**To:** design
**Subject:** kick-off, french fry cutter

Small cafés and keen home cooks cut fries with a knife, which is slow and uneven. We want a hand-operated french fry cutter for the worktop: lay in a raw potato, pull a handle once, and the sticks come out. We plan 30,000 a year.

**What it must do**
- Cut the trade's 3/8 inch stick, 9.5 mm from blade to blade.
- Take potatoes up to 120 mm long and 70 mm thick, and push the sticks clear of the blades in one stroke.
- Cut a 60 mm potato with a pull of no more than 150 N, with the hand wrapped round the handle.
- Stay put on a smooth worktop during a cut, without screws or clamps.
- Let the user take out the blades and whatever pushes the potato without tools, for washing and for other stick sizes.

**Limits**
- Closed, it must fit a cupboard shelf: 380 mm long, 170 mm wide, 250 mm high.
- Mass no more than 2 kg, as it is lifted in and out of that cupboard.
- Someone will lean on the handle. 150 N at its very end, against either end of its travel, must leave no permanent bend.

**Surroundings**
- Potato juice, starch and salt; washing by hand with detergent; food-grade mineral oil on sliding parts.
- Whatever touches food must comply with Regulation (EC) 1935/2004.

**Cost**
Factory cost no more than 20 euro, packed, to sell at about 60. Tooling is spread over three years.

Processes and suppliers are open. Where a target can't be met, say so and give the figure.

**Design reasoning**

**What the potato asks for**

A round 60 mm potato has a section of 2,827 mm². A grid at 9.5 mm pitch puts 2 × 2,827 / 9.5 = 595 mm of edge through it. I assume 0.5 to 1 N per millimetre of sharp edge, so the pusher needs 300 to 600 N. I design the cut for 600 N. The second load case is the user leaning on the handle at either stop.

**Lying down, not standing up**

A vertical press would let the sticks fall into a bowl. But 120 mm of potato above the grid and 120 mm of stick below it make 240 mm, which leaves 10 mm of the shelf's height for grid, pusher and frame. So the potato lies in a trough and is pushed horizontally through the grid.

The frame could be one long casting. That means a large die and guideways machined into it. Two short cast frames joined by three 9 mm rods need smaller dies, and the upper two rods are the guideways. All three rods are the same part, which serves the cost target. The frames stand 185.5 mm apart.

**Lever and links, or a rack**

The carriage travels 147.5 mm while the lever swings 120°. A rack and toothed sector would do this at a pitch radius of 70 mm. With the hand's middle 381 mm from the pivot, the ratio would be a constant 5.4, and the pull about 121 N with a tenth added for friction. That meets the target. But it needs a long rack, a guide against the teeth's separating force, and two sets of teeth that collect starch.

Two flat links and a crank on the lever are much cheaper, and their leverage rises toward the end. I choose them and accept a weaker middle. There the crank's effective radius peaks at 86.3 mm, so the ratio is 381 / 86.3 = 4.41. The pull is 600 / 4.41 = 136 N, or about 149 N with friction. A handle 42 mm shorter would need about 167 N. At this length, a grip that closes at 15° makes the press about 384 mm long, past the shelf, so it closes at 17°.

The pivot sits low behind the rear frame, level with the bottom rod and 58.5 mm below the cut. The lever folds forward over the machine. Open, it leans back past its pivot and its own weight holds it, so there is no spring.

**What the stops feel**

Closed, the effective crank is only 41.6 mm. With 150 N at the handle's end, 425 mm out, the carriage meets its rubber buffers with 150 × 425 / 41.6 = 1,530 N. Open, the same hand gives about 1,270 N against the rear frame. These loads size the links, lever and rods.

Because the pivot lies below the cut, the rods bend as well as pull. I estimate 13.3 N·m at a guide's front end: 13,300 / 71.6 mm³ = 186 MPa in the full 9 mm section, against 500 MPa for hard-drawn 304 bar. The threaded ends have less in hand, as the check shows. The front sockets are filled with food-grade retaining compound, which supports the rod there and locks its thread.

**A grid that carries its own load**

Seven upright and seven level blades of 0.5 mm hardened 420 stainless interlock. With equal half-laps, each upright blade would keep only 6 mm of its 12 mm depth. I notch the uprights 3.7 mm deep, on the edge side that the cut compresses, and leave 8.3 mm whole. The level blades ride on them at each crossing.

The middle upright takes about a fifth of 600 N, spread over 60 mm of an 81 mm span. That is 1,530 N·mm on 5.74 mm³, or 270 MPa before the notches raise it. The peak there is still to be worked out against the blades' yield.

Slots for such thin blades are too narrow for die-casting steel. So the cartridge frame has open bays, and a moulded acetal retainer with 0.8 mm slots locates the blades. Four M4 screws hold it. They tighten on steel sleeves, so the plastic isn't squeezed.

The cartridge drops into a channel in the front frame, and one thumb screw locks it. The screw's tip enters a dimple set 0.4 mm above and behind it, which draws the cartridge down and forward onto its seats.

**Pushing the sticks out**

The pusher has 64 posts of 7.4 mm, with 0.8 mm to each blade face. They end level with the upright blades' backs, 12 mm past the edges. A potato lying against the trough's wall puts a sliver in a corner cell, so the corners have posts too. These and the block's corners are rounded to clear the trough and window. It snaps into the carriage with two catches that are pinched from behind. The carriage runs on four acetal bushes with 0.2 mm of play on the rods.

**Making 30,000 a year**

- **Frames, carriage, lever, cartridge frame:** die-cast A380. The dies pay at this volume, and machining is left to holes, threads and bores. Zinc is 2.4 times as dense and would take the press past 2 kg. Castings need draft and pockets that keep the walls even.
- **Blades, links, trough:** stamped from stainless coil. The blades are ground after hardening.
- **Rods:** turned from bright 304 bar, drawn hard to a yield of at least 500 MPa. The spacers and screw sleeves are parted off from stainless tube.
- **Buffers:** cut from nitrile rubber sheet.
- **Pusher, retainer, bushes, cap:** injection moulded. The pusher's catches are shaped so that its tool needs no slides.
- **Suction cups:** nitrile rubber moulded onto steel studs, as it stands the oil. Three tabs on each rim peel it off the worktop. They stand inside its outline, as a stud may tighten at any angle.
- **Grip:** 6061 tube, turned and coated black.
- **Bought:** stainless bolts, nuts, washers, shoulder screw, thumb screw and spring pin, all stock sizes.

**Putting it together**

1. Set the level blades, then the uprights, into the retainer. Add the cartridge frame, sleeves and screws.
2. Press the bushes into the carriage, bolt on the links and snap in the pusher.
3. Lock the cartridge in the front frame. Screw in the rods with compound, to 3 N·m.
4. Add buffers, trough, carriage and rear frame. Tighten three dome nuts, dry, so that this end comes apart again.
5. Hang the lever on its shoulder screw and bolt it to the links.
6. Glue and pin the grip, push on its cap and screw in the four cups.

**Check against the brief**

- **Stick size:** met, 9.5 mm pitch.
- **Potato size:** met. There is 135 mm between posts and edges, and the trough is 80.4 mm wide inside.
- **Sticks clear in one stroke:** not shown. Every cell has a post. The posts end level with the blades' backs and the squeeze of the buffers takes them just past; there is no other margin. The tolerances of castings, rods and pusher must be added up, and the posts lengthened to cover them.
- **Pull of 150 N:** to be tested. The sum above gives about 149 N in mid-stroke, with next to nothing in hand. At the handle's very end it is about 134 N. Both rest on my assumed edge force and friction, so trial cuts must confirm them.
- **Staying put:** to be tested. I estimate that the rear lifts with 200 to 350 N in a hard cut. Two 59 mm cups would hold only about that, and the free hand would have to steady the frame, too near the pusher. The 80 mm cups have (80 / 59)² = 1.8 times the area, so two should hold 370 to 640 N. A pull test must confirm it.
- **Blades and pusher out without tools:** met, by thumb screw and finger catches.
- **Closed size:** met, 377 × 168 × 246 mm.
- **Mass:** met, 1.6 kg.
- **150 N against the stops:** missed. I estimate yield in tiny spots at inside corners of the rear frame and carriage. Those corners need larger radii, still to be worked out and then tested under this load. The rods' threaded ends see about 335 MPa, too much for ordinary drawn 304 bar with 310, but under the 500 of the harder bar. That needs a full sum before release, with the preload and the notch of the 4.6 mm relief.
- **Washing, salt and oil:** to be tested. Stainless and acetal are chosen for it; the castings are bare aluminium, so they are the first place to look.
- **Food contact:** to be tested, for migration under Regulation (EC) 1935/2004. First the cartridge frame and front frame need another alloy or a food-grade coating: they touch the sticks, and A380 has more copper than EN 601 allows.
- **Cost:** not costed. Parts, assembly, packing and tooling over 90,000 presses must be priced against the 20 euro. Links instead of a rack, three equal rods, die castings and a pusher tool without slides serve it.

One weak spot lies outside these targets. If something hard jams in mid-stroke and the user forces 1,500 N onto it, which takes about 375 N by hand, the lever and the rods' ends may take a slight set, and the upright blades would bend at their notches. This stays open until the brief says whether the press must survive it. Also, the open handle reaches about 377 mm behind its pivot, so the press needs that much free room behind it.

The model that follows doesn't yet have the larger radii at the inside corners of the rear frame and carriage, the longer posts, or the other alloy or coating for the cartridge frame and front frame. They hold up its release.

design.py (build123d, millimetres) builds the pieces and their assembly, and ends with product, the parts list, where each made piece names the folder of its shop programs. Its other words: bodies: what moves as one, the first standing still; joins: how the copies of a body hold; joints: a tree, each at 0 in the pose drawn; after: joints that move first; holds_by: the pair that keeps a setting, or hand, or load; stops: copies that meet at the end of a range; loops: pins that close a linkage; order: each copy with the way it comes from, and how far; show: about six seconds of the product at work; comes_out: pulls right out; yearly: how many are made in a year; spec: the ratings, loads, sizes and flows of such a product. Part 1 of 2:

FILE: design.py
"""Lever french fry cutter. Frames, cartridge, pusher and carriage are drawn with Z along the rods, to the rear, and Y up."""
from math import acos, atan2, cos, degrees, dist, hypot, radians, sin, sqrt, tan

from build123d import *


# Layout
AXIS_H, FOOT_H, FOOT_Y = 76, 10, 44  # middle of the grid and soles of the legs over the counter
SOLE = FOOT_H - AXIS_H
ROD_D, ROD_CIRCLE, ROD_SPAN = 9, 58.5, 185.5  # bright bar, drawn to a yield of 500 MPa; the span is between the frames
RODS = [(-ROD_CIRCLE, 0), (ROD_CIRCLE, 0), (0, -ROD_CIRCLE)]  # two guides and the tie
ROD_FRONT_END, ROD_REAR_END, ROD_REAR_THREAD, RELIEF_D, RELIEF_W, TIP = 18, 19, 8, 4.6, 2, 0.7  # M6 ends
FLATS_AF, FLATS_L, FLATS_IN, FLATS_R = 6.9, 5, 2, 0.5  # for a 7 mm spanner (ISO 691); they lie inside the rear socket, between two round lands
SOCKET_D, SOCKET, DRILL_POINT = 9.1, 8, 31  # the rods are drawn tight on the floors of sockets
M4, M5, M6 = (4, 0.7), (5, 0.8), (6, 1)  # ISO metric threads: diameter, pitch
BOLT_HOLE, STUD_TAP, STUD_MOUTH, ROD_TAP, CORED_HOLE = 6.2, 11.5, 7, 19.5, 4.6
DRAFT, CORE_DRAFT, LONG_DRAFT, LEAST_DRAFT, ROOT_R = 1.5, 3, 1, 0.6, 0.6

# Front frame
FRONT_W, FRONT_T, FRONT_TOP, FRONT_R, FRONT_EDGE, GAP_W, GAP_BOTTOM = 112, 24, 22.5, 24, 1.2, 81.2, -41.1
FRONT_BOSS_D, FRONT_BOSS_Y, BLEND, CHIN_W, CHIN_BOTTOM = 25, 53, 3, 23, -64.5
TIE_BOSS_D, TIE_BOSS_L, TIE_BOSS_FRONT, TIE_BOSS_BOTTOM = 19, 12, 1.5, -67.2  # behind the chin, it deepens the tie rod's socket
LEG_T, LEG_IN, LEG_TOE, LEG_HIP, LEG_TOP, LEG_R = 15, 36.5, 56, 49, -49, 32
CHANNEL_SIDE_PLAY, CHANNEL_BACK_PLAY, CHANNEL_R = 0.8, 0.5, 15  # the cartridge lies on the near wall and the front lip
RECESS, RECESS_W, RECESS_AT, GATE_RELIEF = 1.8, 6, -1.5, 0.4  # a recess in each wall thins the boss behind it
CHIN_CORE = (7.4, -4, 4, 9, -54.5)  # a pocket from below each side of the tie rod's thread: x, z, width, length, top
DRAINS = (23, 0, 11, 9, -49)  # the same through the channel's floor
LOCK_DROP, LOCK_BACK, LOCK_MOUTH = 22.5, 1, 6  # the thumb screw's holes

# Rear frame
REAR_W, REAR_T, REAR_TOP, REAR_BOTTOM, REAR_LEG_W = 102, 13, 16, -55, 13
REAR_BOSS_D, REAR_BOSS_Y, KEEL_W = 17, 56.5, 36
FORK_REACH, FORK_Y, FORK_T, FORK_H, FORK_R = 37.5, 11.2, 6.6, 14, 6
KEEL_CORE = (11, REAR_T / 2, 7, 6, -54.5)  # the same under each cheek of the fork
REAR_SILL, REAR_GAP_R, REAR_WALL, REAR_FLOOR, POCKET_TOP, POCKET_R, SILL_RIBS = -36, 20, 3.6, 5, 12.5, 14, (11, 28)
NOTCH_W, NOTCH = 15, 4.5  # the sill clears the lever while the buffers are squeezed

# Trough, and the lugs that hold it on both frames
TROUGH_W, TROUGH_TOP, TROUGH_BOTTOM, TROUGH_R, FLANGE_W, LIP_H, LIP_SHORT = 82, -13, -41.5, 14, 96, 4, 4
SHEET, LIP_R, TROUGH_PLAY = 0.8, 0.8, 0.3
LUG_L, LUG_W, LUG_H, LUG_R, LUG_Y, PROP_H, PROP_Y, PAD_Y = 5, 4, 3.5, 0.6, 45, 9, 43.3, 22
TROUGH_L = ROD_SPAN - 2 * TROUGH_PLAY

# Cartridge and blades
CART, CART_R, CART_T, CART_EDGE, WINDOW, WINDOW_R, CORNER_SCREW, SCREW_MOUTH = 103, 20, 15, 1, 81, 15, 40, 5.2
CART_TAPER, CART_FOOT_R = 2, 16  # inside the channel its sides taper as the channel does, which keeps the grid on the posts
CART_FACE, CART_SEAT, SEAT_W, SEAT_R, BAY_L, BAY_W, BAY_DRAFT, GATE_W = 2, 11, 95, 11, 89.6, 67.2, 2, 26
CART_PAD_X, CART_PAD_W, CART_PAD_FROM = 48.7, 1.8, 6  # pads on both faces fill the channel's draft at its mouth
DIMPLE_D, DIMPLE_PILOT, DIMPLE_DEEP, DIMPLE_OFF = 7, 3, 2.2, 0.4  # above and behind the thumb screw, whose tip so draws the cartridge down and forward
RETAINER, RETAINER_R, RETAINER_T, BAR_L, BAR_W, BAR_H, BAR_SLOT = 93.6, 10.3, 3.1, 65.4, 4, 8.7, 0.8
LIMITER_D, LIMITER_BORE, LIMITER_L, LIMITER_HOLE, HEAD_WELL = 6, 4.2, 1.5, 6.2, 8  # steel sleeves take the screws' force; the heads' rims only trap the retainer
PITCH, BLADES, BLADE_T = 9.5, 7, 0.5
BLADE_L, BLADE_H, EDGE_L, BLADE_R, SLOT_W, BEVEL, LAND = 88.6, 12, 83, 0.5, 0.6, 10, 0.05
UPRIGHT_ROOT, RIDE = 8.3, 0.1  # the upright blades carry the cut on this depth of steel; the level ones ride on them, just off the frame
LEVEL_ROOT = UPRIGHT_ROOT - RIDE + SLOT_W - sqrt(SLOT_W**2 - BLADE_T**2)  # the round roots of crossing notches bear on each other
TANG_H = CART_SEAT - CART_FACE - RIDE  # the retainer lies on the level blades' tangs, and so holds the whole grid down
GRID = [(i - (BLADES - 1) / 2) * PITCH for i in range(BLADES)]
CORNERS = [(x, y) for x in (-CORNER_SCREW, CORNER_SCREW) for y in (-CORNER_SCREW, CORNER_SCREW)]

# Pusher
POST, POST_R, POST_H, BLOCK_W, BLOCK_H, BLOCK_T, BLOCK_R = 7.4, 1, 15.5, 76, 61, 12, 2  # the posts end flush with the blades' backs
EAR_R, EAR_STEP = 7.5, 4  # the block is square under the posts, and rounded to clear the trough
CORNER_POST_R, CORNER_POCKET_R = 5, 3.5  # the corner posts clear the window's round corners
BLOCK_WALL, BLOCK_RIB, POST_CORE, PEG_D, PEG_H, LEAD_IN = 2, 1.2, 4.2, 3, 4, 0.8
CATCH_X, CATCH_T, CATCH_W, CATCH_TOP, CATCH_BAY, BARB, BARB_L, CATCH_PLAY, SIDE_PLAY = 37.5, 2, 6, 21, 15, 1.3, 4, 0.3, 0.15
POSTS = [((i - BLADES / 2) * PITCH, (j - BLADES / 2) * PITCH) for i in range(BLADES + 1) for j in range(BLADES + 1)]
PEGS = [(2 * PITCH, PITCH), (-2 * PITCH, -PITCH)]

# Carriage
PLATE_W, PLATE_H, PLATE_T, PLATE_R = 78, 46, 9, 2
SLEEVE_D, SLEEVE_FRONT, SLEEVE_BACK, BUFFER_D, BUFFER_T = 18.2, 6, 27, 17.5, 3
WEB_T, RIB_T, RIB_H, RIB_FLAT, RIB_SLOPE_FROM, ARM_FROM, ARM_W, ARM_H, CROSS_RIB_H = 4.5, 4, 21, 14, 19, 34, 17, 13.5, 16
EYE_T, EYE_D, WRIST_BACK, FIN_CORE_W, FIN_CORE_H, FIN_CORE_L, CATCH_HOLE = 10, 15, 33, 4.6, 9.5, 18, 4
BUSH_D, BUSH_BORE, BUSH_L, BUSH_FLANGE_D, BUSH_FLANGE, BUSH_TIGHT, BUSH_DRAFT, BUFFER_BORE = 12, 9.2, 6, 16.5, 1, 0.1, 0.5, 8.4

# Lever, grip and links
SHANK, NECK, KNEE, KNEE_R, GRIP_RISE = 203, 31, 30, 55, 17
LEVER_TOP, LEVER_BOTTOM, LEVER_WEB, BEAD_W, BEAD_H, LOWER_W, LOWER_H = 11.3, -8, 7, 13, 5.3, 9.8, 3
CRANK_ALONG, CRANK_OFF, CRANK_BLEND, COLLAR_D, COLLAR_T = 82.5, 18.5, 6, 26, 4
FLUTE_W, FLUTE_DEEP, FLUTES = 4, 0.6, [(24, 62), (97, 135), (167, 212)]  # along the lever from its pivot
MARK_D, MARK_DEEP, MARKS = 6, 0.3, [80, 150, 221]  # seats of the ejector pins
HUB_D, HEEL_DROP, HUB_T, HUB_BOSS_D, HUB_BOSS_T, GATE_FLAT, GUSSET_FROM = 20.4, 1.3, 13.3, 14, 16.2, 0.6, 41
SPIGOT_D, SPIGOT_L, SPIGOT_R, SPIGOT_CORE = 17.7, 40, 1.5, 9.5  # as cast, with a radius at its root
GRIP_D, GRIP_L, GRIP_CREASE, GRIP_WAIST, GRIP_WAIST_D, GRIP_SWELL, GRIP_SWELL_D = 22, 203, 104, 126, 20.6, 152, 21.4
GRIP_BORE, GRIP_MOUTH, GRIP_PIN_AT, CAP_SEAT_D, CAP_BORE, CAP_WALL = 18, 20.6, 22, 20.4, 20, 1.8
CAP_L, CAP_D, CAP_RIM_D, CAP_R, PIP_D, PIP_H = 29, 23.4, 22.2, 2, 4, 0.7
CAP_FROM = GRIP_L + CAP_WALL - CAP_L
LINK_W, LINK_T = 15, 2.5
PIN_D, PIN_HOLE, EYE_SPACER_L = 8, 8.2, 10.5  # the eyes turn on spacers and the hub on a shoulder, not on threads

# Suction cup
CUP_D, CUP_NECK_D, CUP_NECK_H, CUP_LIP, CUP_R = 80, 16.5, 2.7, 1, 190
CUP_HOLLOW, CUP_LAND = 2.5, 1
TABS, TAB_AT, TAB_T, TAB_W, TAB_H = 3, 36, 2.5, 12, 6  # to peel the cup off; they stay inside its rim and under the frames
STUD_L, STUD_BLANK, STUD_COLLAR_D, STUD_DISC_D, STUD_DISC_T, STUD_SUNK, STUD_R = 10, 5.35, 9, 19, 1.8, 4.3, 0.5

# Bought fasteners
HEX_AF, BOLT_HEAD, LINK_BOLT_L, WASHER_T, SCREW_L = 10, 4, 25, 1.6, 12
SHOULDER_L, SHOULDER_THREAD, SHOULDER_NECK = 30, 11, 2.6  # longer than fork and washer, so the nut leaves the cheeks free
THUMB_L, THUMB_D, THUMB_H, THUMB_TIP = 8, 20, 4, 0.5
GRIP_PIN_D, GRIP_PIN_L, GRIP_PIN_WALL, GRIP_PIN_SLOT, GRIP_PIN_SUNK = 4, 18, 0.8, 0.5, 0.3

# Places along the rods, and the slider-crank as (x, z)
REAR_X = FRONT_T + ROD_SPAN
CART_X = (FRONT_T - CART_T) / 2
PLATE_X = FRONT_T + BUFFER_T + BUSH_FLANGE + SLEEVE_FRONT
STROKE = REAR_X - (PLATE_X + SLEEVE_BACK + BUSH_FLANGE)
PIVOT = (REAR_X + REAR_T + FORK_REACH, AXIS_H - ROD_CIRCLE)
WRIST = (PLATE_X + WRIST_BACK, AXIS_H)
CRANK_R = hypot(CRANK_ALONG, CRANK_OFF)
CRANK_SHUT = 180 - GRIP_RISE - KNEE + degrees(atan2(CRANK_OFF, CRANK_ALONG))
CRANK = (PIVOT[0] + CRANK_R * cos(radians(CRANK_SHUT)), PIVOT[1] + CRANK_R * sin(radians(CRANK_SHUT)))
LINK_L = dist(WRIST, CRANK)
OPEN = (WRIST[0] + STROKE - PIVOT[0], WRIST[1] - PIVOT[1])
SWING = CRANK_SHUT - degrees(atan2(OPEN[1], OPEN[0]) - acos((CRANK_R**2 + hypot(*OPEN) ** 2 - LINK_L**2) / (2 * CRANK_R * hypot(*OPEN))))

# Places on the lever
KNEE_AT = Vector(SHANK, 0).rotate(Axis.Z, KNEE)
COLLAR_AT = KNEE_AT + Vector(NECK, 0)
EYE_AT = Vector(CRANK_ALONG, -CRANK_OFF).rotate(Axis.Z, KNEE)
COLLAR = Pos(COLLAR_AT) * Rot(Y=90)  # the collar's face, with Z along the grip
GRIP_PIN = Plane((-GRIP_D / 2, 0, GRIP_PIN_AT), x_dir=(0, 0, 1), z_dir=(-1, 0, 0)).location  # on the grip's far side

LOW, HIGH = (Align.CENTER, Align.MIN), (Align.CENTER, Align.MAX)
UP, DOWN = (Align.CENTER, Align.CENTER, Align.MIN), (Align.CENTER, Align.CENTER, Align.MAX)


def slope(angle):
    return tan(radians(angle))


def pair(x, y=0):
    return Locations((-x, y), (x, y))


def drafted(sketch, z0, z1, angle=DRAFT, radius=0):
    """The sketch drawn along Z from z0 to z1, narrowing by its draft, its far end rounded by radius."""
    base, bodies = Plane((0, 0, z0), z_dir=(0, 0, z1 - z0)), []
    for face in sketch.faces():
        prism = Solid.extrude(Pos(Z=z0) * face, (0, 0, z1 - z0))
        prism = prism.draft(prism.faces().filter_by(Axis.Z, reverse=True), base, angle)
        bodies.append(prism.fillet(radius, prism.edges().group_by(Axis(base.origin, base.z_dir))[-1]) if radius else prism)
    return bodies


def turned(*profile):
    """A round body about Z from its (r, z) corners."""
    with BuildPart() as body:
        with BuildSketch(Plane.XZ):
            Polygon(*profile, align=None)
        revolve(axis=Axis.Z)
    return body.part


def tapped(thread, depth):
    """A blind tapped hole down from z = 0, drilled two pitches deeper than its thread."""
    r, core, drilled = thread[0] / 2, (thread[0] - thread[1]) / 2, depth + 2 * thread[1]
    return turned((0, 1), (r, 1), (r, -depth), (core, -depth), (core, -drilled), (0, -drilled - core * slope(DRILL_POINT)))


def seat_depth(r):
    """How deep a socket's conical floor lies at radius r."""
    return SOCKET + (SOCKET_D / 2 - r) * slope(DRILL_POINT)


def socket(proud=0):
    """A rod's socket, drilled down from z = 0, or from a boss that stands proud of it."""
    return turned((0, proud + 1), (SOCKET_D / 2, proud + 1), (SOCKET_D / 2, -SOCKET), (0, -seat_depth(0)))


def stud_hole():
    """The countersunk thread for a foot, down from z = 0."""
    return tapped(M6, STUD_TAP) + turned((0, 1), (STUD_MOUTH / 2 + 1, 1), (0, -STUD_MOUTH / 2))


def cartridge_side(y):
    """Half the cartridge's width at a height y inside the channel."""
    return CART / 2 - (FRONT_TOP - y) * slope(CART_TAPER)


def rounded(size, radius):
    with BuildSketch() as square:
        RectangleRounded(size, size, radius)
    return square.sketch


def u_shape(width, top, bottom, radius):
    with BuildSketch() as u:
        with Locations((0, bottom)):
            Rectangle(width, top - bottom, align=LOW)
        fillet(u.vertices().group_by(Axis.Y)[0], radius)
    return u.sketch


def trough_lugs():
    """Over and under each flange of the trough, and two pads under its floor."""
    with BuildSketch() as lugs:
        with pair(LUG_Y, TROUGH_TOP + TROUGH_PLAY):
            RectangleRounded(LUG_W, LUG_H, LUG_R, align=LOW)
        with pair(PROP_Y, TROUGH_TOP - SHEET - TROUGH_PLAY):
            RectangleRounded(LUG_W, PROP_H, LUG_R, align=HIGH)
        with pair(PAD_Y, TROUGH_BOTTOM):
            RectangleRounded(LUG_W, LUG_H, LUG_R, align=HIGH)
    return lugs.sketch


def channel():
    """The cartridge's room in the front frame, open at the top."""
    width, standing = 2 * cartridge_side(-CART / 2) + CHANNEL_SIDE_PLAY, (Align.CENTER, Align.MIN, Align.CENTER)
    with BuildPart() as room:
        with Locations((CHANNEL_SIDE_PLAY / 2, -CART / 2, CHANNEL_BACK_PLAY / 2)):
            Box(width, 2 * CART, CART_T + CHANNEL_BACK_PLAY, align=standing)
        with Locations((0, -FRONT_BOSS_D / 2, RECESS_AT)):
            Box(width + 2 * RECESS, CART, RECESS_W, align=standing)
        draft(room.faces().filter_by(Axis.X), Plane.XZ.offset(CART / 2), CART_TAPER)
        draft(room.faces().filter_by(Axis.Z), Plane.XZ.offset(CART / 2), LEAST_DRAFT)
        fillet(room.edges().group_by(Axis.Y)[0].filter_by(Axis.Z), CHANNEL_R)
        fillet(room.edges().filter_by(GeomType.LINE).group_by(Axis.Y)[0].filter_by(Axis.X), ROOT_R)
        with Locations((0, -CART / 2)):
            Box(GATE_W + 4, 2 * GATE_RELIEF, CART_T - 2 * CART_EDGE + CHANNEL_BACK_PLAY)  # the floor clears the scar of the cartridge's gate
    return room.part


def cored_from_below(x, z, width, length, top):
    """Two pockets in a frame, one each side of its tie rod."""
    with BuildSketch() as pockets:
        with pair(x, -z):
            RectangleRounded(width, length, 1.5)
    return [Rot(X=-90) * core for core in drafted(pockets, SOLE - 3, top, CORE_DRAFT, ROOT_R)]


def front_casting():
    """Parted at z = 0, in the middle of its thickness."""
    with BuildSketch() as outline:
        add(u_shape(FRONT_W, FRONT_TOP, -ROD_CIRCLE, FRONT_R))
        with pair(FRONT_BOSS_Y):
            Circle(FRONT_BOSS_D / 2)
        fillet([v for v in outline.vertices() if abs(v.Y) < FRONT_BOSS_D / 2 and abs(v.X) < ROD_CIRCLE], BLEND)
        with Locations((0, CHIN_BOTTOM)):
            Rectangle(CHIN_W, ROD_D, align=LOW)
        add(u_shape(GAP_W, CART, GAP_BOTTOM, WINDOW_R), mode=Mode.SUBTRACT)
        fillet(outline.vertices().group_by(Axis.Y)[-1], 2)
    with BuildSketch() as legs:
        with BuildLine():
            Polyline((LEG_HIP, LEG_TOP), (LEG_IN, LEG_TOP), (LEG_IN, SOLE), (LEG_TOE, SOLE))
            RadiusArc((LEG_TOE, SOLE), (LEG_HIP, LEG_TOP), LEG_R)
        make_face()
        fillet(legs.vertices().sort_by(Axis.X)[-1], 1)
        mirror(about=Plane.YZ)
    with BuildSketch() as tie_boss:
        with Locations(RODS[2]):
            Circle(TIE_BOSS_D / 2)
        with Locations((0, TIE_BOSS_BOTTOM)):
            Rectangle(TIE_BOSS_D, TIE_BOSS_D, align=HIGH, mode=Mode.SUBTRACT)
    with BuildPart() as frame:
        add(drafted(outline, 0, -FRONT_T / 2))
        fillet(frame.faces().sort_by(Axis.Z)[0].edges().filter_by(lambda e: e.center().Y > -ROD_CIRCLE + 1), FRONT_EDGE)
        add(drafted(outline, 0, FRONT_T / 2))
        for side in (-1, 1):
            add(drafted(legs, 0, side * LEG_T / 2))
        add(drafted(trough_lugs(), FRONT_T / 2, FRONT_T / 2 + LUG_L))
        add(drafted(tie_boss, 0, FRONT_T / 2 + TIE_BOSS_L, DRAFT, ROOT_R) + drafted(tie_boss, 0, -TIE_BOSS_FRONT))
        add([channel(), *cored_from_below(*CHIN_CORE), *cored_from_below(*DRAINS)], mode=Mode.SUBTRACT)
    return frame.part


def make_front_frame():
    with BuildPart() as frame:
        add(front_casting())
        with Locations(Plane.XY.offset(FRONT_T / 2)), Locations(*RODS):
            add(socket(TIE_BOSS_L) + tapped(M6, ROD_TAP), mode=Mode.SUBTRACT)
        with Locations(Plane.XZ.offset(-SOLE)), pair(FOOT_Y):
            add(stud_hole(), mode=Mode.SUBTRACT)
        with Locations(*[Plane((side * FRONT_W / 2, -LOCK_DROP, LOCK_BACK), z_dir=(side, 0, 0)) for side in (-1, 1)]):
            CounterSinkHole(M5[0] / 2, LOCK_MOUTH / 2, FRONT_W - CART, 90)  # for a thumb screw each side
    return frame.part


def rear_casting():
    """Its front face lies on z = 0."""
    with BuildSketch() as outline:
        with Locations((0, REAR_BOTTOM)):
            Rectangle(REAR_W, REAR_TOP - REAR_BOTTOM, align=LOW)
        SlotCenterToCenter(2 * REAR_BOSS_Y, REAR_BOSS_D)
        fillet([v for v in outline.vertices() if abs(v.Y) < REAR_TOP and abs(v.X) < REAR_BOSS_Y - 1], BLEND)
        with pair((REAR_W - REAR_LEG_W) / 2, SOLE):
            Rectangle(REAR_LEG_W, REAR_SILL - SOLE, align=LOW)
        with Locations((0, SOLE)):
            Rectangle(KEEL_W, REAR_SILL - SOLE, align=LOW)
        fillet([v for v in outline.vertices() if abs(v.Y - REAR_BOTTOM) < 0.01 and abs(v.X) < KEEL_W], 2)
        add(u_shape(TROUGH_W, CART, REAR_SILL, REAR_GAP_R), mode=Mode.SUBTRACT)
        fillet(outline.vertices().group_by(Axis.Y)[-1], 1.2)
    with BuildSketch() as pockets:
        add(u_shape(REAR_W - 2 * REAR_WALL, POCKET_TOP, REAR_BOTTOM + REAR_WALL + 1, POCKET_R))
        add(u_shape(TROUGH_W + 2 * REAR_WALL, CART, REAR_SILL - REAR_WALL, REAR_GAP_R + REAR_WALL), mode=Mode.SUBTRACT)
        for x in SILL_RIBS:
            with pair(x):
                Rectangle(REAR_WALL + 1, 2 * CART, mode=Mode.SUBTRACT)
        with Locations((0, REAR_SILL - NOTCH - REAR_WALL)):
            Rectangle(2 * SILL_RIBS[0], CART, align=LOW, mode=Mode.SUBTRACT)
        offset(amount=-1.3)
        offset(amount=1.3)
    with BuildSketch() as fork:
        with pair(FORK_Y, -ROD_CIRCLE):
            Rectangle(FORK_T, FORK_H)
    with BuildPart() as frame:
        add(drafted(outline, 0, REAR_T))
        add(drafted(pockets, REAR_T, REAR_FLOOR, CORE_DRAFT, ROOT_R), mode=Mode.SUBTRACT)  # cored from behind
        add(cored_from_below(*KEEL_CORE), mode=Mode.SUBTRACT)
        with Locations(Pos(0, REAR_SILL, REAR_T) * Rot(X=-45)):
            add(drafted(rounded(NOTCH_W, 1), 0, -NOTCH * cos(radians(45)), 20), mode=Mode.SUBTRACT)
        add(drafted(fork, REAR_T, REAR_T + FORK_REACH + FORK_H / 2, LONG_DRAFT))
        fillet(frame.edges().group_by(Axis.Z)[-1].filter_by(Axis.X), FORK_R)
        roots = frame.edges().filter_by_position(Axis.Z, REAR_T - 0.01, REAR_T + 0.01).filter_by(Axis.Y)
        fillet([edge for edge in roots if abs(edge.length - FORK_H) < 0.01], ROOT_R)
        add(drafted(trough_lugs(), 0, -LUG_L))
    return frame.part

def make_rear_frame():
    with BuildPart() as frame:
        add(rear_casting())
        with Locations(Plane.XY.offset(REAR_T)), Locations(*RODS):
            Hole(BOLT_HOLE / 2, REAR_T)
        with Locations(Plane.XY.reverse()), Locations(*[(x, -y) for x, y in RODS]):
            add(socket(), mode=Mode.SUBTRACT)
        with Locations(Plane.XZ.offset(-SOLE)), pair(FOOT_Y, REAR_T / 2):
            add(stud_hole(), mode=Mode.SUBTRACT)
        with Locations(Plane.YZ), Locations((-ROD_CIRCLE, REAR_T + FORK_REACH)):
            Hole(PIN_HOLE / 2, KEEL_W)  # the pivot bolt's shoulder runs through both cheeks
    return frame.part

def make_rod():
    """It enters the front frame at z = 0; its conical shoulders seat on the sockets' floors."""
    r, end, neck, front, rear = ROD_D / 2, M6[0] / 2, RELIEF_D / 2, -ROD_FRONT_END, ROD_SPAN + ROD_REAR_END
    outer, inner = seat_depth(r), seat_depth(end)
    with BuildPart() as rod:
        add(turned((0, front), (end - TIP, front), (end, front + TIP), (end, -inner), (r, -outer),
                   (r, ROD_SPAN + outer), (end, ROD_SPAN + inner), (end, rear - TIP), (end - TIP, rear), (0, rear)))
        with Locations((0, 0, -inner - RELIEF_W / 2)):
            Torus(neck + RELIEF_W / 2, RELIEF_W / 2, mode=Mode.SUBTRACT)  # the thread's relief is fully rounded
        with BuildSketch(Plane.XZ), pair(FLATS_AF / 2 + r, ROD_SPAN + FLATS_IN):
            RectangleRounded(ROD_D, FLATS_L, FLATS_R, align=LOW)
        extrude(amount=r, both=True, mode=Mode.SUBTRACT)
    return rod.part


def make_trough():
    """X runs along it from its front end; z = 0 is the middle of the grid."""
    wall, lip, top, floor = (TROUGH_W - SHEET) / 2, (FLANGE_W - SHEET) / 2, TROUGH_TOP - SHEET / 2, TROUGH_BOTTOM + SHEET / 2
    half = [(wall, floor), (wall, top), (lip, top), (lip, TROUGH_TOP - LIP_H)]
    radii = [TROUGH_R - SHEET / 2, LIP_R + SHEET / 2, LIP_R + SHEET / 2]
    with BuildPart() as trough:
        with BuildSketch(Plane.YZ):
            with BuildLine():
                FilletPolyline([(-y, z) for y, z in half[::-1]] + half, radius=radii[::-1] + radii)
                offset(amount=SHEET / 2)
            make_face()
            with pair(lip, TROUGH_TOP - LIP_H):
                Rectangle(2 * SHEET, SHEET, align=HIGH, mode=Mode.SUBTRACT)
        extrude(amount=TROUGH_L)
        with Locations((TROUGH_L / 2, 0, TROUGH_TOP)), GridLocations(TROUGH_L, FLANGE_W, 2, 2):
            Box(2 * LIP_SHORT, 2 * (LIP_R + SHEET), 3 * LIP_H, mode=Mode.SUBTRACT)  # the lips stop short of the frames
    return trough.part


def cartridge_casting():
    """Its front face lies on z = 0."""
    half = [(cartridge_side(-CART / 2), -CART / 2), (CART / 2, FRONT_TOP), (CART / 2, CART / 2)]
    pad = [(y, (y + CART / 2) * slope(LEAST_DRAFT)) for y in (CART_PAD_FROM, FRONT_TOP)]
    with BuildSketch() as outline:
        Polygon(*half, *[(-x, y) for x, y in half[::-1]], align=None)
        fillet(outline.vertices().group_by(Axis.Y)[-1], CART_R)
        fillet(outline.vertices().group_by(Axis.Y)[0], CART_FOOT_R)
    with BuildSketch() as bays:
        for turn in (0, 90):
            RectangleRounded(BAY_L, BAY_W, 1.5, rotation=turn)
    with BuildPart() as frame:
        add(drafted(outline, CART_T - CART_EDGE, 0, DRAFT, CART_EDGE))
        add(drafted(outline, CART_T - CART_EDGE, CART_T, DRAFT, CART_EDGE - 0.2))
        with BuildSketch(Plane.YZ.offset(-CART_PAD_X), Plane.YZ.offset(CART_PAD_X)):
            Polygon(*[(y, -high) for y, high in pad], *[(y, CART_T + high) for y, high in pad[::-1]], align=None)
        extrude(amount=CART_PAD_W / 2, both=True)
        add(drafted(rounded(SEAT_W, SEAT_R), CART_T, CART_SEAT, DRAFT, ROOT_R), mode=Mode.SUBTRACT)  # the retainer's seat
        add(drafted(bays, CART_SEAT, CART_FACE, BAY_DRAFT, ROOT_R), mode=Mode.SUBTRACT)  # room for the blades' ends
        add(drafted(rounded(WINDOW, WINDOW_R), 0, CART_T, -CORE_DRAFT), mode=Mode.SUBTRACT)
    return frame.part


def dimples():
    """The seats for a thumb screw's tip in the cartridge's sides, with Z outward."""
    y, z = DIMPLE_OFF - LOCK_DROP, CART_T / 2 + LOCK_BACK + DIMPLE_OFF
    return [Plane((side * cartridge_side(y), y, z), z_dir=(side, 0, 0)) for side in (-1, 1)]


def make_cartridge_frame():
    r, pilot = DIMPLE_D / 2, DIMPLE_PILOT / 2
    with BuildPart() as frame:
        add(cartridge_casting())
        with Locations(Plane.XY.reverse()), Locations(*CORNERS):
            CounterSinkHole(M4[0] / 2, SCREW_MOUTH / 2, CART_T, 90)
        with Locations(*dimples()):
            add(turned((0, 1), (r + 1, 1), (pilot, pilot - r), (pilot, -DIMPLE_DEEP), (0, -DIMPLE_DEEP - pilot * slope(DRILL_POINT))), mode=Mode.SUBTRACT)
    return frame.part


def blade_slots(length):
    """A slot for each blade, across the window."""
    with BuildSketch() as slots:
        with GridLocations(PITCH, 0, BLADES, 1):
            Rectangle(BAR_SLOT, length)
        with GridLocations(0, PITCH, 1, BLADES):
            Rectangle(length, BAR_SLOT)
    return slots.sketch


def make_retainer():
    """It seats on z = 0; its four slotted bars fill the cartridge's bays and line the window."""
    with BuildSketch() as ring:
        add(rounded(RETAINER, RETAINER_R))
        add(rounded(WINDOW, WINDOW_R) + blade_slots(EDGE_L + 1), mode=Mode.SUBTRACT)
    with BuildSketch() as bars:
        for turn in (0, 90):
            Rectangle(WINDOW + 2 * BAR_W, BAR_L, rotation=turn)
        add(rounded(WINDOW, WINDOW_R) + blade_slots(CART), mode=Mode.SUBTRACT)
    with BuildPart() as retainer:
        add(drafted(ring, 0, RETAINER_T, CORE_DRAFT) + drafted(bars, 0, -BAR_H))
        with Locations((0, 0, RETAINER_T)), Locations(*CORNERS):
            CounterBoreHole(LIMITER_HOLE / 2, HEAD_WELL / 2, RETAINER_T - LIMITER_L, CART_T)
    return retainer.part


def make_screw_sleeve():
    """A compression limiter between a retainer screw's head and the cartridge frame, centred on z = 0."""
    with BuildPart() as sleeve:
        Cylinder(LIMITER_D / 2, LIMITER_L)
        Hole(LIMITER_BORE / 2)
    return sleeve.part


def blade(mouth, root):
    """Its back lies along X and its edge at y = BLADE_H; its notches run from y = mouth to y = root."""
    bevel = (BLADE_T - LAND) / 2 / slope(BEVEL)
    with BuildPart() as strip:
        with BuildSketch() as outline:
            Rectangle(BLADE_L, TANG_H, align=LOW)
            Rectangle(EDGE_L, BLADE_H, align=LOW)
            fillet(outline.vertices(), BLADE_R)
            with Locations((0, mouth)), GridLocations(PITCH, 0, BLADES, 1):
                SlotOverall(2 * abs(root - mouth), SLOT_W, rotation=90, mode=Mode.SUBTRACT)
        extrude(amount=BLADE_T / 2, both=True)
        with BuildSketch(Plane.YZ):
            Polygon((BLADE_H - bevel, BLADE_T / 2), (BLADE_H, LAND / 2), (BLADE_H, BLADE_T / 2), align=None)
            mirror(about=Plane.XZ)
        extrude(amount=BLADE_L / 2, both=True, mode=Mode.SUBTRACT)  # ground from both sides
    return strip.part


def make_upright_blade():
    """Notched only where the cut compresses it."""
    return blade(BLADE_H, UPRIGHT_ROOT)


def make_level_blade():
    """Propped by an upright blade at every notch."""
    return blade(0, LEVEL_ROOT)


def under_barbs():
    """The room under the barbs, beside the pusher's block."""
    with BuildSketch() as room:
        with pair(CATCH_X + 2 * BARB):
            Rectangle(4 * BARB, CATCH_W + 1)
    return drafted(room, -BLOCK_T, WEB_T + CATCH_PLAY, LEAST_DRAFT)


def catch_bays():
    """The block's side walls stop short of the catches, which lets it drain."""
    with BuildSketch() as bays:
        with pair(BLOCK_W / 2):
            Rectangle(4 * BLOCK_WALL, CATCH_BAY)
    return drafted(bays, 0, BLOCK_WALL - BLOCK_T, CORE_DRAFT)


def in_corner(vertex):
    """Whether it is the outermost vertex of a corner post, or of the pocket behind one."""
    return min(abs(vertex.X), abs(vertex.Y)) > BLADES / 2 * PITCH


def make_pusher():
    """Its back lies on z = 0 and its posts point down."""
    floor, hook, core = BLOCK_WALL - BLOCK_T, WEB_T + CATCH_PLAY, BLOCK_WALL - BLOCK_T - POST_H
    with BuildSketch() as block:
        RectangleRounded(BLOCK_W, BLOCK_H, BLOCK_R)
    with BuildSketch() as posts:
        with Locations(*POSTS):
            Rectangle(POST, POST)
        fillet([v for v in posts.vertices() if not in_corner(v)], POST_R)
        fillet([v for v in posts.vertices() if in_corner(v)], CORNER_POST_R)
    with BuildSketch() as pockets:
        Rectangle(BLOCK_W - 2 * BLOCK_WALL, BLOCK_W - 2 * BLOCK_WALL)
        Rectangle(BLOCK_W, BLOCK_H - 1, mode=Mode.SUBTRACT)
        Rectangle(BLOCK_W - 2 * BLOCK_WALL, BLOCK_H - 2 * BLOCK_WALL)
        with GridLocations(2 * PITCH, 0, 3, 1):
            Rectangle(BLOCK_RIB, BLOCK_W, mode=Mode.SUBTRACT)
        with GridLocations(0, 2 * PITCH, 1, 2):
            Rectangle(BLOCK_W, BLOCK_RIB, mode=Mode.SUBTRACT)
        fillet([v for v in pockets.vertices() if not in_corner(v)], POST_R)
        fillet([v for v in pockets.vertices() if in_corner(v)], CORNER_POCKET_R)
    with BuildPart() as catch:
        with BuildSketch(Plane.XZ):
            Polygon((CATCH_X - CATCH_T, floor), (CATCH_X + BARB, floor), (CATCH_X + BARB, hook + 0.5), (CATCH_X, hook + BARB_L),
                    (CATCH_X - 0.12, CATCH_TOP - 2 * LEAD_IN), (CATCH_X - LEAD_IN, CATCH_TOP), (CATCH_X - CATCH_T + 0.3, CATCH_TOP), align=None)
        extrude(amount=CATCH_W / 2, both=True)
        draft(catch.faces().filter_by(Axis.Y), Plane.XY.offset(floor), LEAST_DRAFT)
        chamfer(catch.edges().group_by(Axis.Z)[-1].filter_by(Axis.X), LEAD_IN)
        mirror(about=Plane.YZ)
    with BuildPart() as pusher:
        add(drafted(rounded(BLOCK_W, EAR_R), -EAR_STEP, -BLOCK_T, LONG_DRAFT) + drafted(block, -EAR_STEP, 0, LONG_DRAFT))
        add(drafted(posts, -BLOCK_T, -BLOCK_T - POST_H, LONG_DRAFT))
        add(drafted(pockets, 0, floor, LONG_DRAFT) + catch_bays(), mode=Mode.SUBTRACT)
        with Locations((0, 0, core)), Locations(*POSTS):
            Cone(POST_CORE / 2 - POST_H * slope(LONG_DRAFT), POST_CORE / 2, POST_H, align=UP, mode=Mode.SUBTRACT)
        with Locations((0, 0, floor)), Locations(*PEGS):
            Cone(PEG_D / 2 + 0.1, PEG_D / 2 - 0.05, PEG_H - floor, align=UP)
        chamfer(pusher.edges().group_by(Axis.Z)[-1], LEAD_IN)
        add(catch)
        add(under_barbs(), mode=Mode.SUBTRACT)
    return pusher.part


def fin_core():
    """A pocket from the front that hollows the carriage's fin."""
    with BuildSketch() as pocket:
        RectangleRounded(FIN_CORE_W, FIN_CORE_H, 1.5)
    return drafted(pocket, 0, FIN_CORE_L, DRAFT, ROOT_R)


def carriage_casting():
    """The pusher lies against z = 0, and two deep ribs run from sleeve to sleeve."""
    half = [(RIB_FLAT, -PLATE_H / 2), (ARM_FROM, -ARM_W / 2), (ROD_CIRCLE, -ARM_W / 2), (ROD_CIRCLE, ARM_W / 2), (ARM_FROM, ARM_W / 2), (RIB_FLAT, PLATE_H / 2)]
    with BuildSketch() as plate:
        RectangleRounded(PLATE_W, PLATE_H, PLATE_R)
    with BuildSketch() as ribs:
        Polygon(*half, *[(-x, -y) for x, y in half], align=None)
        fillet([v for v in ribs.vertices() if abs(v.X) < ROD_CIRCLE - 1], 3 * RIB_T)
    with BuildSketch() as pocket:
        offset(ribs.sketch, -RIB_T)
        Rectangle(2 * ROD_CIRCLE - SLEEVE_D - 1, PLATE_H, mode=Mode.INTERSECT)
        fillet([v for v in pocket.vertices() if abs(v.X) > PLATE_W / 2], PLATE_R)
    with BuildSketch() as corners:
        Rectangle(PLATE_W - 2 * RIB_T, PLATE_H - 2 * RIB_T)
        add(ribs.sketch, mode=Mode.SUBTRACT)
        fillet(corners.vertices().filter_by(lambda v: abs(v.X) > ARM_FROM + 1 or abs(v.Y) > PLATE_H / 2 - RIB_T - 0.01), 1.5)
    with BuildSketch() as sleeves:
        with pair(ROD_CIRCLE):
            Circle(SLEEVE_D / 2)
    with BuildSketch() as windows:
        with pair(CATCH_X + SIDE_PLAY - CATCH_HOLE / 2):
            RectangleRounded(CATCH_HOLE, CATCH_W + 2 * CATCH_PLAY, 0.3)
        with Locations(*PEGS):
            Circle(PEG_D / 2 + SIDE_PLAY)
    with BuildSketch() as cross_rib:
        Rectangle(RIB_T + 1, PLATE_H - RIB_T)
    with BuildSketch() as post:
        Rectangle(EYE_T + 0.6, EYE_D + 0.6)
    with BuildSketch() as slot:
        Rectangle(FIN_CORE_W, PLATE_H)
    with BuildPart() as fin:
        add(drafted(post, WEB_T, WRIST_BACK + EYE_D / 2, LEAST_DRAFT))
        fillet(fin.edges().group_by(Axis.Z)[-1].filter_by(Axis.X), EYE_D / 2 - 0.5)
        add(drafted(slot, WRIST_BACK + EYE_D / 2, FIN_CORE_L + WEB_T, DRAFT, ROOT_R), mode=Mode.SUBTRACT)
        add(drafted(cross_rib, WEB_T, CROSS_RIB_H, CORE_DRAFT, ROOT_R))
    with BuildPart() as carriage:
        add(drafted(plate, 0, PLATE_T) + drafted(ribs, 0, RIB_H))
        with BuildSketch(Plane.XZ):
            Polygon((RIB_SLOPE_FROM, RIB_H), (ARM_FROM - 1, ARM_H), (ROD_CIRCLE, ARM_H), (ROD_CIRCLE, RIB_H), align=None)
            mirror(about=Plane.YZ)
        extrude(amount=PLATE_H, both=True, mode=Mode.SUBTRACT)
        add(drafted(pocket, RIB_H, WEB_T, DRAFT, ROOT_R) + drafted(corners, PLATE_T, WEB_T, CORE_DRAFT, ROOT_R), mode=Mode.SUBTRACT)
        add(drafted(sleeves, 0, SLEEVE_BACK, LONG_DRAFT) + drafted(sleeves, 0, -SLEEVE_FRONT))
        add(fin)
        add(drafted(windows, 0, WEB_T, -DRAFT) + fin_core(), mode=Mode.SUBTRACT)
    return carriage.part


def make_carriage():
    with BuildPart() as carriage:
        add(carriage_casting())
        with pair(ROD_CIRCLE):
            Hole(BUSH_D / 2, 2 * SLEEVE_BACK)  # reamed for the bushes
        with Locations(Plane.YZ), Locations((0, WRIST_BACK)):
            Hole(PIN_HOLE / 2, EYE_T)
    return carriage.part


def make_bush():
    """Its flange seats on z = 0. Its wall is even, so its draft goes out of the bore as it is pressed into the straight seat."""
    bore, seat, flange, taper = BUSH_BORE / 2, (BUSH_D + BUSH_TIGHT) / 2, BUSH_FLANGE_D / 2, slope(BUSH_DRAFT)
    tail = seat - (BUSH_L - LEAD_IN) * taper
    return turned((bore + (BUSH_L + BUSH_FLANGE) * taper, BUSH_FLANGE), (bore, -BUSH_L), (tail - LEAD_IN / 2, -BUSH_L), (tail, LEAD_IN - BUSH_L),
                  (seat, 0), (flange, 0), (flange, BUSH_FLANGE))


def make_buffer():
    with BuildPart() as ring:
        Cylinder(BUFFER_D / 2, BUFFER_T, align=UP)
        Hole(BUFFER_BORE / 2)
    return ring.part


def spigot():
    """The collar and the grip's spigot, along Z; the grip seats on z = 0."""
    r, rim = SPIGOT_D / 2, COLLAR_D / 2
    edge, root = [(at, (GRIP_MOUTH / 2 - at) * slope(CORE_DRAFT)) for at in (rim - 0.6, r)]
    with BuildPart() as body:
        with BuildSketch(Plane.XZ) as section:
            Polygon((0, -COLLAR_T - 0.6), (rim - 1, -COLLAR_T), (rim, 1 - COLLAR_T), (rim, -0.7), edge, root,
                    (r, SPIGOT_L - 1), (r - 1, SPIGOT_L), (0, SPIGOT_L), align=None)
            fillet(section.vertices().sort_by_distance(root)[0], SPIGOT_R)
        revolve(axis=Axis.Z)
    return body.part


def lever_casting():
    """The pivot is its origin, X points along the grip and Z across."""
    top, bottom, bead, web, lower = LEVER_TOP, LEVER_BOTTOM, BEAD_W / 2, LEVER_WEB / 2, LOWER_W / 2
    with BuildLine() as path:
        FilletPolyline(Vector(0, -HEEL_DROP).rotate(Axis.Z, KNEE), KNEE_AT, COLLAR_AT - Vector(1, 0), radius=KNEE_R)
    spine = path.wire()
    with BuildSketch() as hub:
        Circle(HUB_D / 2)
        with Locations((0, GATE_FLAT - HUB_D / 2)):
            Rectangle(HUB_D, HUB_D, align=HIGH, mode=Mode.SUBTRACT)  # a flat for the gate
    with BuildSketch() as hub_boss:
        Circle(HUB_BOSS_D / 2)
    with BuildSketch() as boss:
        with Locations(EYE_AT):
            Circle(EYE_D / 2 - 1)
    with BuildSketch() as lug:
        with Locations(Rot(Z=KNEE) * Pos(CRANK_ALONG, -CRANK_OFF / 2)):
            SlotCenterToCenter(CRANK_OFF, EYE_D, rotation=90)
        with Locations(Rot(Z=KNEE) * Pos(CRANK_ALONG, bottom - HEEL_DROP / 3)):
            Rectangle(EYE_D + 3 * CRANK_BLEND, -bottom / 2, align=LOW)
        fillet(lug.vertices().sort_by_distance(EYE_AT)[2:4], CRANK_BLEND)
        Polygon((GUSSET_FROM, bottom), (CRANK_ALONG - EYE_D / 4, 1 - CRANK_OFF - EYE_D / 2), (CRANK_ALONG, bottom), rotation=KNEE, align=None)  # a gusset
    with BuildPart() as lever:
        with BuildSketch(Plane(spine @ 0, (spine % 0).rotate(Axis.Z, 90), spine % 0)):
            with BuildLine():
                FilletPolyline((top, 0), (top - 0.3, bead), (top - BEAD_H + 0.3, bead), (top - BEAD_H, web), (bottom + LOWER_H, web),
                               (bottom + LOWER_H - 0.5, lower), (bottom + 0.2, lower), (bottom, 0), radius=[2.8, 1.5, 0.8, 0.5, 0.5, 1])
                mirror(about=Plane.XZ)
            make_face()
        sweep(path=spine)
        for side in (-1, 1):
            for sketch, thickness in ((hub, HUB_T), (hub_boss, HUB_BOSS_T), (lug, LEVER_WEB), (boss, EYE_T)):
                add(drafted(sketch, 0, side * thickness / 2, CORE_DRAFT))
        with Locations(COLLAR):
            add(spigot())
        with BuildSketch(Plane.XY.offset(-web), Plane.XY.offset(web - FLUTE_DEEP)):
            for start, end in FLUTES:
                SlotArc(spine.trim(start / spine.length, end / spine.length), FLUTE_W)
        extrude(amount=FLUTE_DEEP, mode=Mode.SUBTRACT)
        with Locations((0, 0, -web)), Locations(*[spine @ (at / spine.length) for at in MARKS]):
            Cylinder(MARK_D / 2, 2 * MARK_DEEP, mode=Mode.SUBTRACT)
    return lever.part


def spigot_core():
    with BuildPart() as core:
        with Locations(COLLAR):
            Cone(SPIGOT_CORE / 2 - SPIGOT_L * slope(DRAFT), SPIGOT_CORE / 2 + slope(DRAFT), SPIGOT_L + 1, align=UP)
    return core.part


def make_lever():
    with BuildPart() as lever:
        add(lever_casting())
        add(spigot_core(), mode=Mode.SUBTRACT)
        with Locations(COLLAR_AT + Vector(GRIP_PIN_AT, 0)):
            Hole(GRIP_PIN_D / 2, SPIGOT_D)
        with Locations((0, 0), EYE_AT):
            Hole(PIN_HOLE / 2, HUB_BOSS_T)
    return lever.part

def grip_waves():
    """The grip's waist and swell as two arcs in (r, z), from the crease to the cap."""
    waist, swell = Vector(GRIP_WAIST_D / 2, GRIP_WAIST), Vector(GRIP_SWELL_D / 2, GRIP_SWELL)
    hollow = Edge.make_three_point_arc((GRIP_D / 2, GRIP_CREASE), waist, (waist + swell) / 2)
    return hollow, Edge.make_tangent_arc(hollow @ 1, hollow % 1, (CAP_SEAT_D / 2, CAP_FROM))


def make_grip():
    """It seats on the lever's collar at z = 0; its mouth is chamfered to clear the spigot's root."""
    r, seat, bore, mouth = GRIP_D / 2, CAP_SEAT_D / 2, GRIP_BORE / 2, GRIP_MOUTH / 2
    with BuildPart() as grip:
        with BuildSketch(Plane.XZ):
            with BuildLine():
                Polyline((seat, CAP_FROM), (seat, GRIP_L - 0.5), (seat - 0.5, GRIP_L), (bore, GRIP_L), (bore, mouth - bore), (mouth, 0), (r, 0), (r, GRIP_CREASE))
                add(grip_waves())
            make_face()
        revolve(axis=Axis.Z)
        with Locations(GRIP_PIN):
            Hole(GRIP_PIN_D / 2, r)  # through the far wall only
    return grip.part


def make_cap():
    """Its rim lies on z = 0; it is stretched over the grip's end."""
    bore, deep = CAP_BORE / 2, CAP_L - CAP_WALL
    with BuildPart() as cap:
        Cone(CAP_RIM_D / 2, CAP_D / 2, CAP_L, align=UP)
        fillet(cap.edges().sort_by(Axis.Z)[-1], CAP_R)
        with Locations((0, 0, CAP_L)):
            Cone(PIP_D / 2, PIP_D / 4, PIP_H, align=UP)
        add(turned((0, 0), (bore, 0), (bore - deep * slope(LEAST_DRAFT), deep), (0, deep)), mode=Mode.SUBTRACT)
    return cap.part

def make_link():
    with BuildPart() as link:
        with BuildSketch():
            SlotCenterToCenter(LINK_L, LINK_W)
            with pair(LINK_L / 2):
                Circle(BOLT_HOLE / 2, mode=Mode.SUBTRACT)
        extrude(amount=LINK_T)
    return link.part


def make_eye_spacer():
    """A bearing tube that its bolt clamps, centred on z = 0."""
    with BuildPart() as tube:
        Cylinder(PIN_D / 2, EYE_SPACER_L)
        Hole(BOLT_HOLE / 2)
    return tube.part


def cup_body():
    """The top of its neck lies on z = 0."""
    neck, rim = CUP_NECK_D / 2, CUP_D / 2
    with BuildPart() as cup:
        with BuildSketch(Plane.XZ):
            with BuildLine():
                Polyline((neck, -CUP_NECK_H), (neck, 0), (0, 0), (0, CUP_HOLLOW - FOOT_H), (neck, CUP_HOLLOW - FOOT_H))
                TangentArc((neck, CUP_HOLLOW - FOOT_H), (rim - CUP_LAND, -FOOT_H), tangent=(1, 0))
                Polyline((rim - CUP_LAND, -FOOT_H), (rim, -FOOT_H), (rim, CUP_LIP - FOOT_H))
                RadiusArc((rim, CUP_LIP - FOOT_H), (neck, -CUP_NECK_H), -CUP_R)
            make_face()
        revolve(axis=Axis.Z)
        with Locations((0, 0, CUP_LIP - FOOT_H)), PolarLocations(TAB_AT, TABS):
            Box(TAB_T, TAB_W, TAB_H, align=UP)
    return cup.part


def make_stud():
    """Its collar seats on the leg at z = 0, and its disc spreads the pull into the cup."""
    r, blank, collar, disc, under = M6[0] / 2, STUD_BLANK / 2, STUD_COLLAR_D / 2, STUD_DISC_D / 2, -STUD_SUNK - STUD_DISC_T
    with BuildPart() as stud:
        with BuildSketch(Plane.XZ) as section:
            Polygon((0, under), (disc, under), (disc, -STUD_SUNK), (collar, -STUD_SUNK), (collar, 0), (blank, 0), (blank, M6[1]), (r, M6[1]), (r, STUD_L), (0, STUD_L), align=None)
            fillet(section.vertices().filter_by(lambda v: v.X > 0 and v.Y < 0), STUD_R)
        revolve(axis=Axis.Z)
    return stud.part


def make_cup():
    with BuildPart() as cup:
        add(cup_body())
        add(make_stud(), mode=Mode.SUBTRACT)
    return cup.part


def hexagon(height):
    """The chamfered hexagon of an M6 head or nut."""
    flat, corner = HEX_AF / 2, HEX_AF / 2 + 1
    with BuildPart() as body:
        with BuildSketch():
            RegularPolygon(flat, 6, major_radius=False)
        extrude(amount=height)
        add(turned((0, 0), (flat, 0), (corner, 0.8), (corner, height - 0.8), (flat, height), (0, height)), mode=Mode.INTERSECT)
    return body.part


def make_link_bolt():
    """ISO 4017 M6."""
    with BuildPart() as bolt:
        Cylinder(M6[0] / 2, LINK_BOLT_L, align=DOWN)
        chamfer(bolt.edges().sort_by(Axis.Z)[0], 0.6)
        add(hexagon(BOLT_HEAD))
    return bolt.part


def make_pivot_bolt():
    r, end, neck, top = PIN_D / 2, M6[0] / 2, RELIEF_D / 2, SHOULDER_L + 5.5
    with BuildPart() as bolt:
        add(turned((0, -SHOULDER_THREAD), (end - 0.6, -SHOULDER_THREAD), (end, 0.6 - SHOULDER_THREAD), (end, -SHOULDER_NECK), (neck, -SHOULDER_NECK), (neck, 0),
                   (r, 0), (r, SHOULDER_L), (6.5, SHOULDER_L), (6.5, top - 0.5), (6, top), (0, top)))
        with BuildSketch(Plane.XY.offset(top)):
            RegularPolygon(2, 6, major_radius=False)
        extrude(amount=-3.3, mode=Mode.SUBTRACT)
    return bolt.part


def make_lock_nut():
    """ISO 7040 M6."""
    with BuildPart() as nut:
        add(hexagon(5.2))
        add(turned((0, 5.2), (4.7, 5.2), (4.7, 6.3), (4, 7), (0, 7)))
        Hole(M6[0] / 2)
    return nut.part


def make_dome_nut():
    """DIN 1587 M6."""
    with BuildPart() as nut:
        Cylinder(4.75, 12, align=UP)
        fillet(nut.edges().sort_by(Axis.Z)[-1], 4.5)
        add(hexagon(4.8))
        Cylinder(M6[0] / 2, 7.2, align=UP, mode=Mode.SUBTRACT)
    return nut.part


def make_washer():
    """ISO 7089 M6."""
    return turned((3.2, 0), (6, 0), (6, WASHER_T), (3.2, WASHER_T))


def make_head_washer():
    """ISO 7089 M8."""
    return turned((4.2, 0), (8, 0), (8, WASHER_T), (4.2, WASHER_T))


def make_screw():
    """ISO 7380 M4, whose low head clears the channel; at its stock length the tip ends 0.5 under the cartridge's face."""
    with BuildPart() as screw:
        with BuildSketch(Plane.XZ):
            with BuildLine():
                Polyline((1.55, 2.2), (0, 2.2), (0, -SCREW_L), (1.6, -SCREW_L), (2, 0.4 - SCREW_L), (2, 0), (3.8, 0), (3.8, 0.3))
                RadiusArc((3.8, 0.3), (1.55, 2.2), -4.5)
            make_face()
        revolve(axis=Axis.Z)
        with BuildSketch(Plane.XY.offset(2.2)):
            RegularPolygon(1.25, 6, major_radius=False)
        extrude(amount=-1.3, mode=Mode.SUBTRACT)
    return screw.part


def make_thumb_screw():
    """A low knurled thumb screw, M5; on the far side, its chamfered tip seats in the cartridge's dimple."""
    with BuildPart() as screw:
        Cylinder(THUMB_D / 2, THUMB_H, align=UP)
        chamfer(screw.edges().filter_by(GeomType.CIRCLE), 0.5)
        with PolarLocations(THUMB_D / 2, 57):
            Box(0.6, 0.6, THUMB_H, rotation=(0, 0, 45), align=UP, mode=Mode.SUBTRACT)
        Cylinder(M5[0] / 2, THUMB_L, align=DOWN)
        chamfer(screw.edges().sort_by(Axis.Z)[0], THUMB_TIP)
    return screw.part


def make_grip_pin():
    """ISO 8752 spring pin, as pressed in."""
    with BuildPart() as pin:
        Cylinder(GRIP_PIN_D / 2, GRIP_PIN_L, align=DOWN)
        chamfer(pin.edges().filter_by(GeomType.CIRCLE), GRIP_PIN_WALL / 2)
        Hole(GRIP_PIN_D / 2 - GRIP_PIN_WALL)
        with Locations((0, GRIP_PIN_D / 2)):
            Box(GRIP_PIN_SLOT, GRIP_PIN_D, GRIP_PIN_L, align=DOWN, mode=Mode.SUBTRACT)
    return pin.part


def along(x, y=0, z=0):
    """At x, and y and z off the middle of the grid, with Z to the rear and Y up."""
    return Pos(x, y, AXIS_H + z) * Plane.YZ.location


def across(at, y=0):
    """On a pivot at (x, z), with Z toward the near side."""
    return Pos(at[0], y, at[1]) * Plane.XZ.location


def beyond(at, y):
    """On a pivot at (x, z), with Z toward the far side."""
    return across(at, y) * Rot(Y=180)


PIVOT_OUT = (SHOULDER_L - WASHER_T) / 2
LINK_IN = EYE_SPACER_L / 2
LINK_OUT = LINK_IN + LINK_T
LOCK = (FRONT_T / 2 + LOCK_BACK, AXIS_H - LOCK_DROP)
LOCK_Y = cartridge_side(DIMPLE_OFF - LOCK_DROP) - (DIMPLE_D - M5[0]) / 2 - THUMB_TIP + hypot(DIMPLE_OFF, DIMPLE_OFF) + THUMB_L
FEET = [Pos(x, y, FOOT_H) for x in (FRONT_T / 2, REAR_X + REAR_T / 2) for y in (-FOOT_Y, FOOT_Y)]
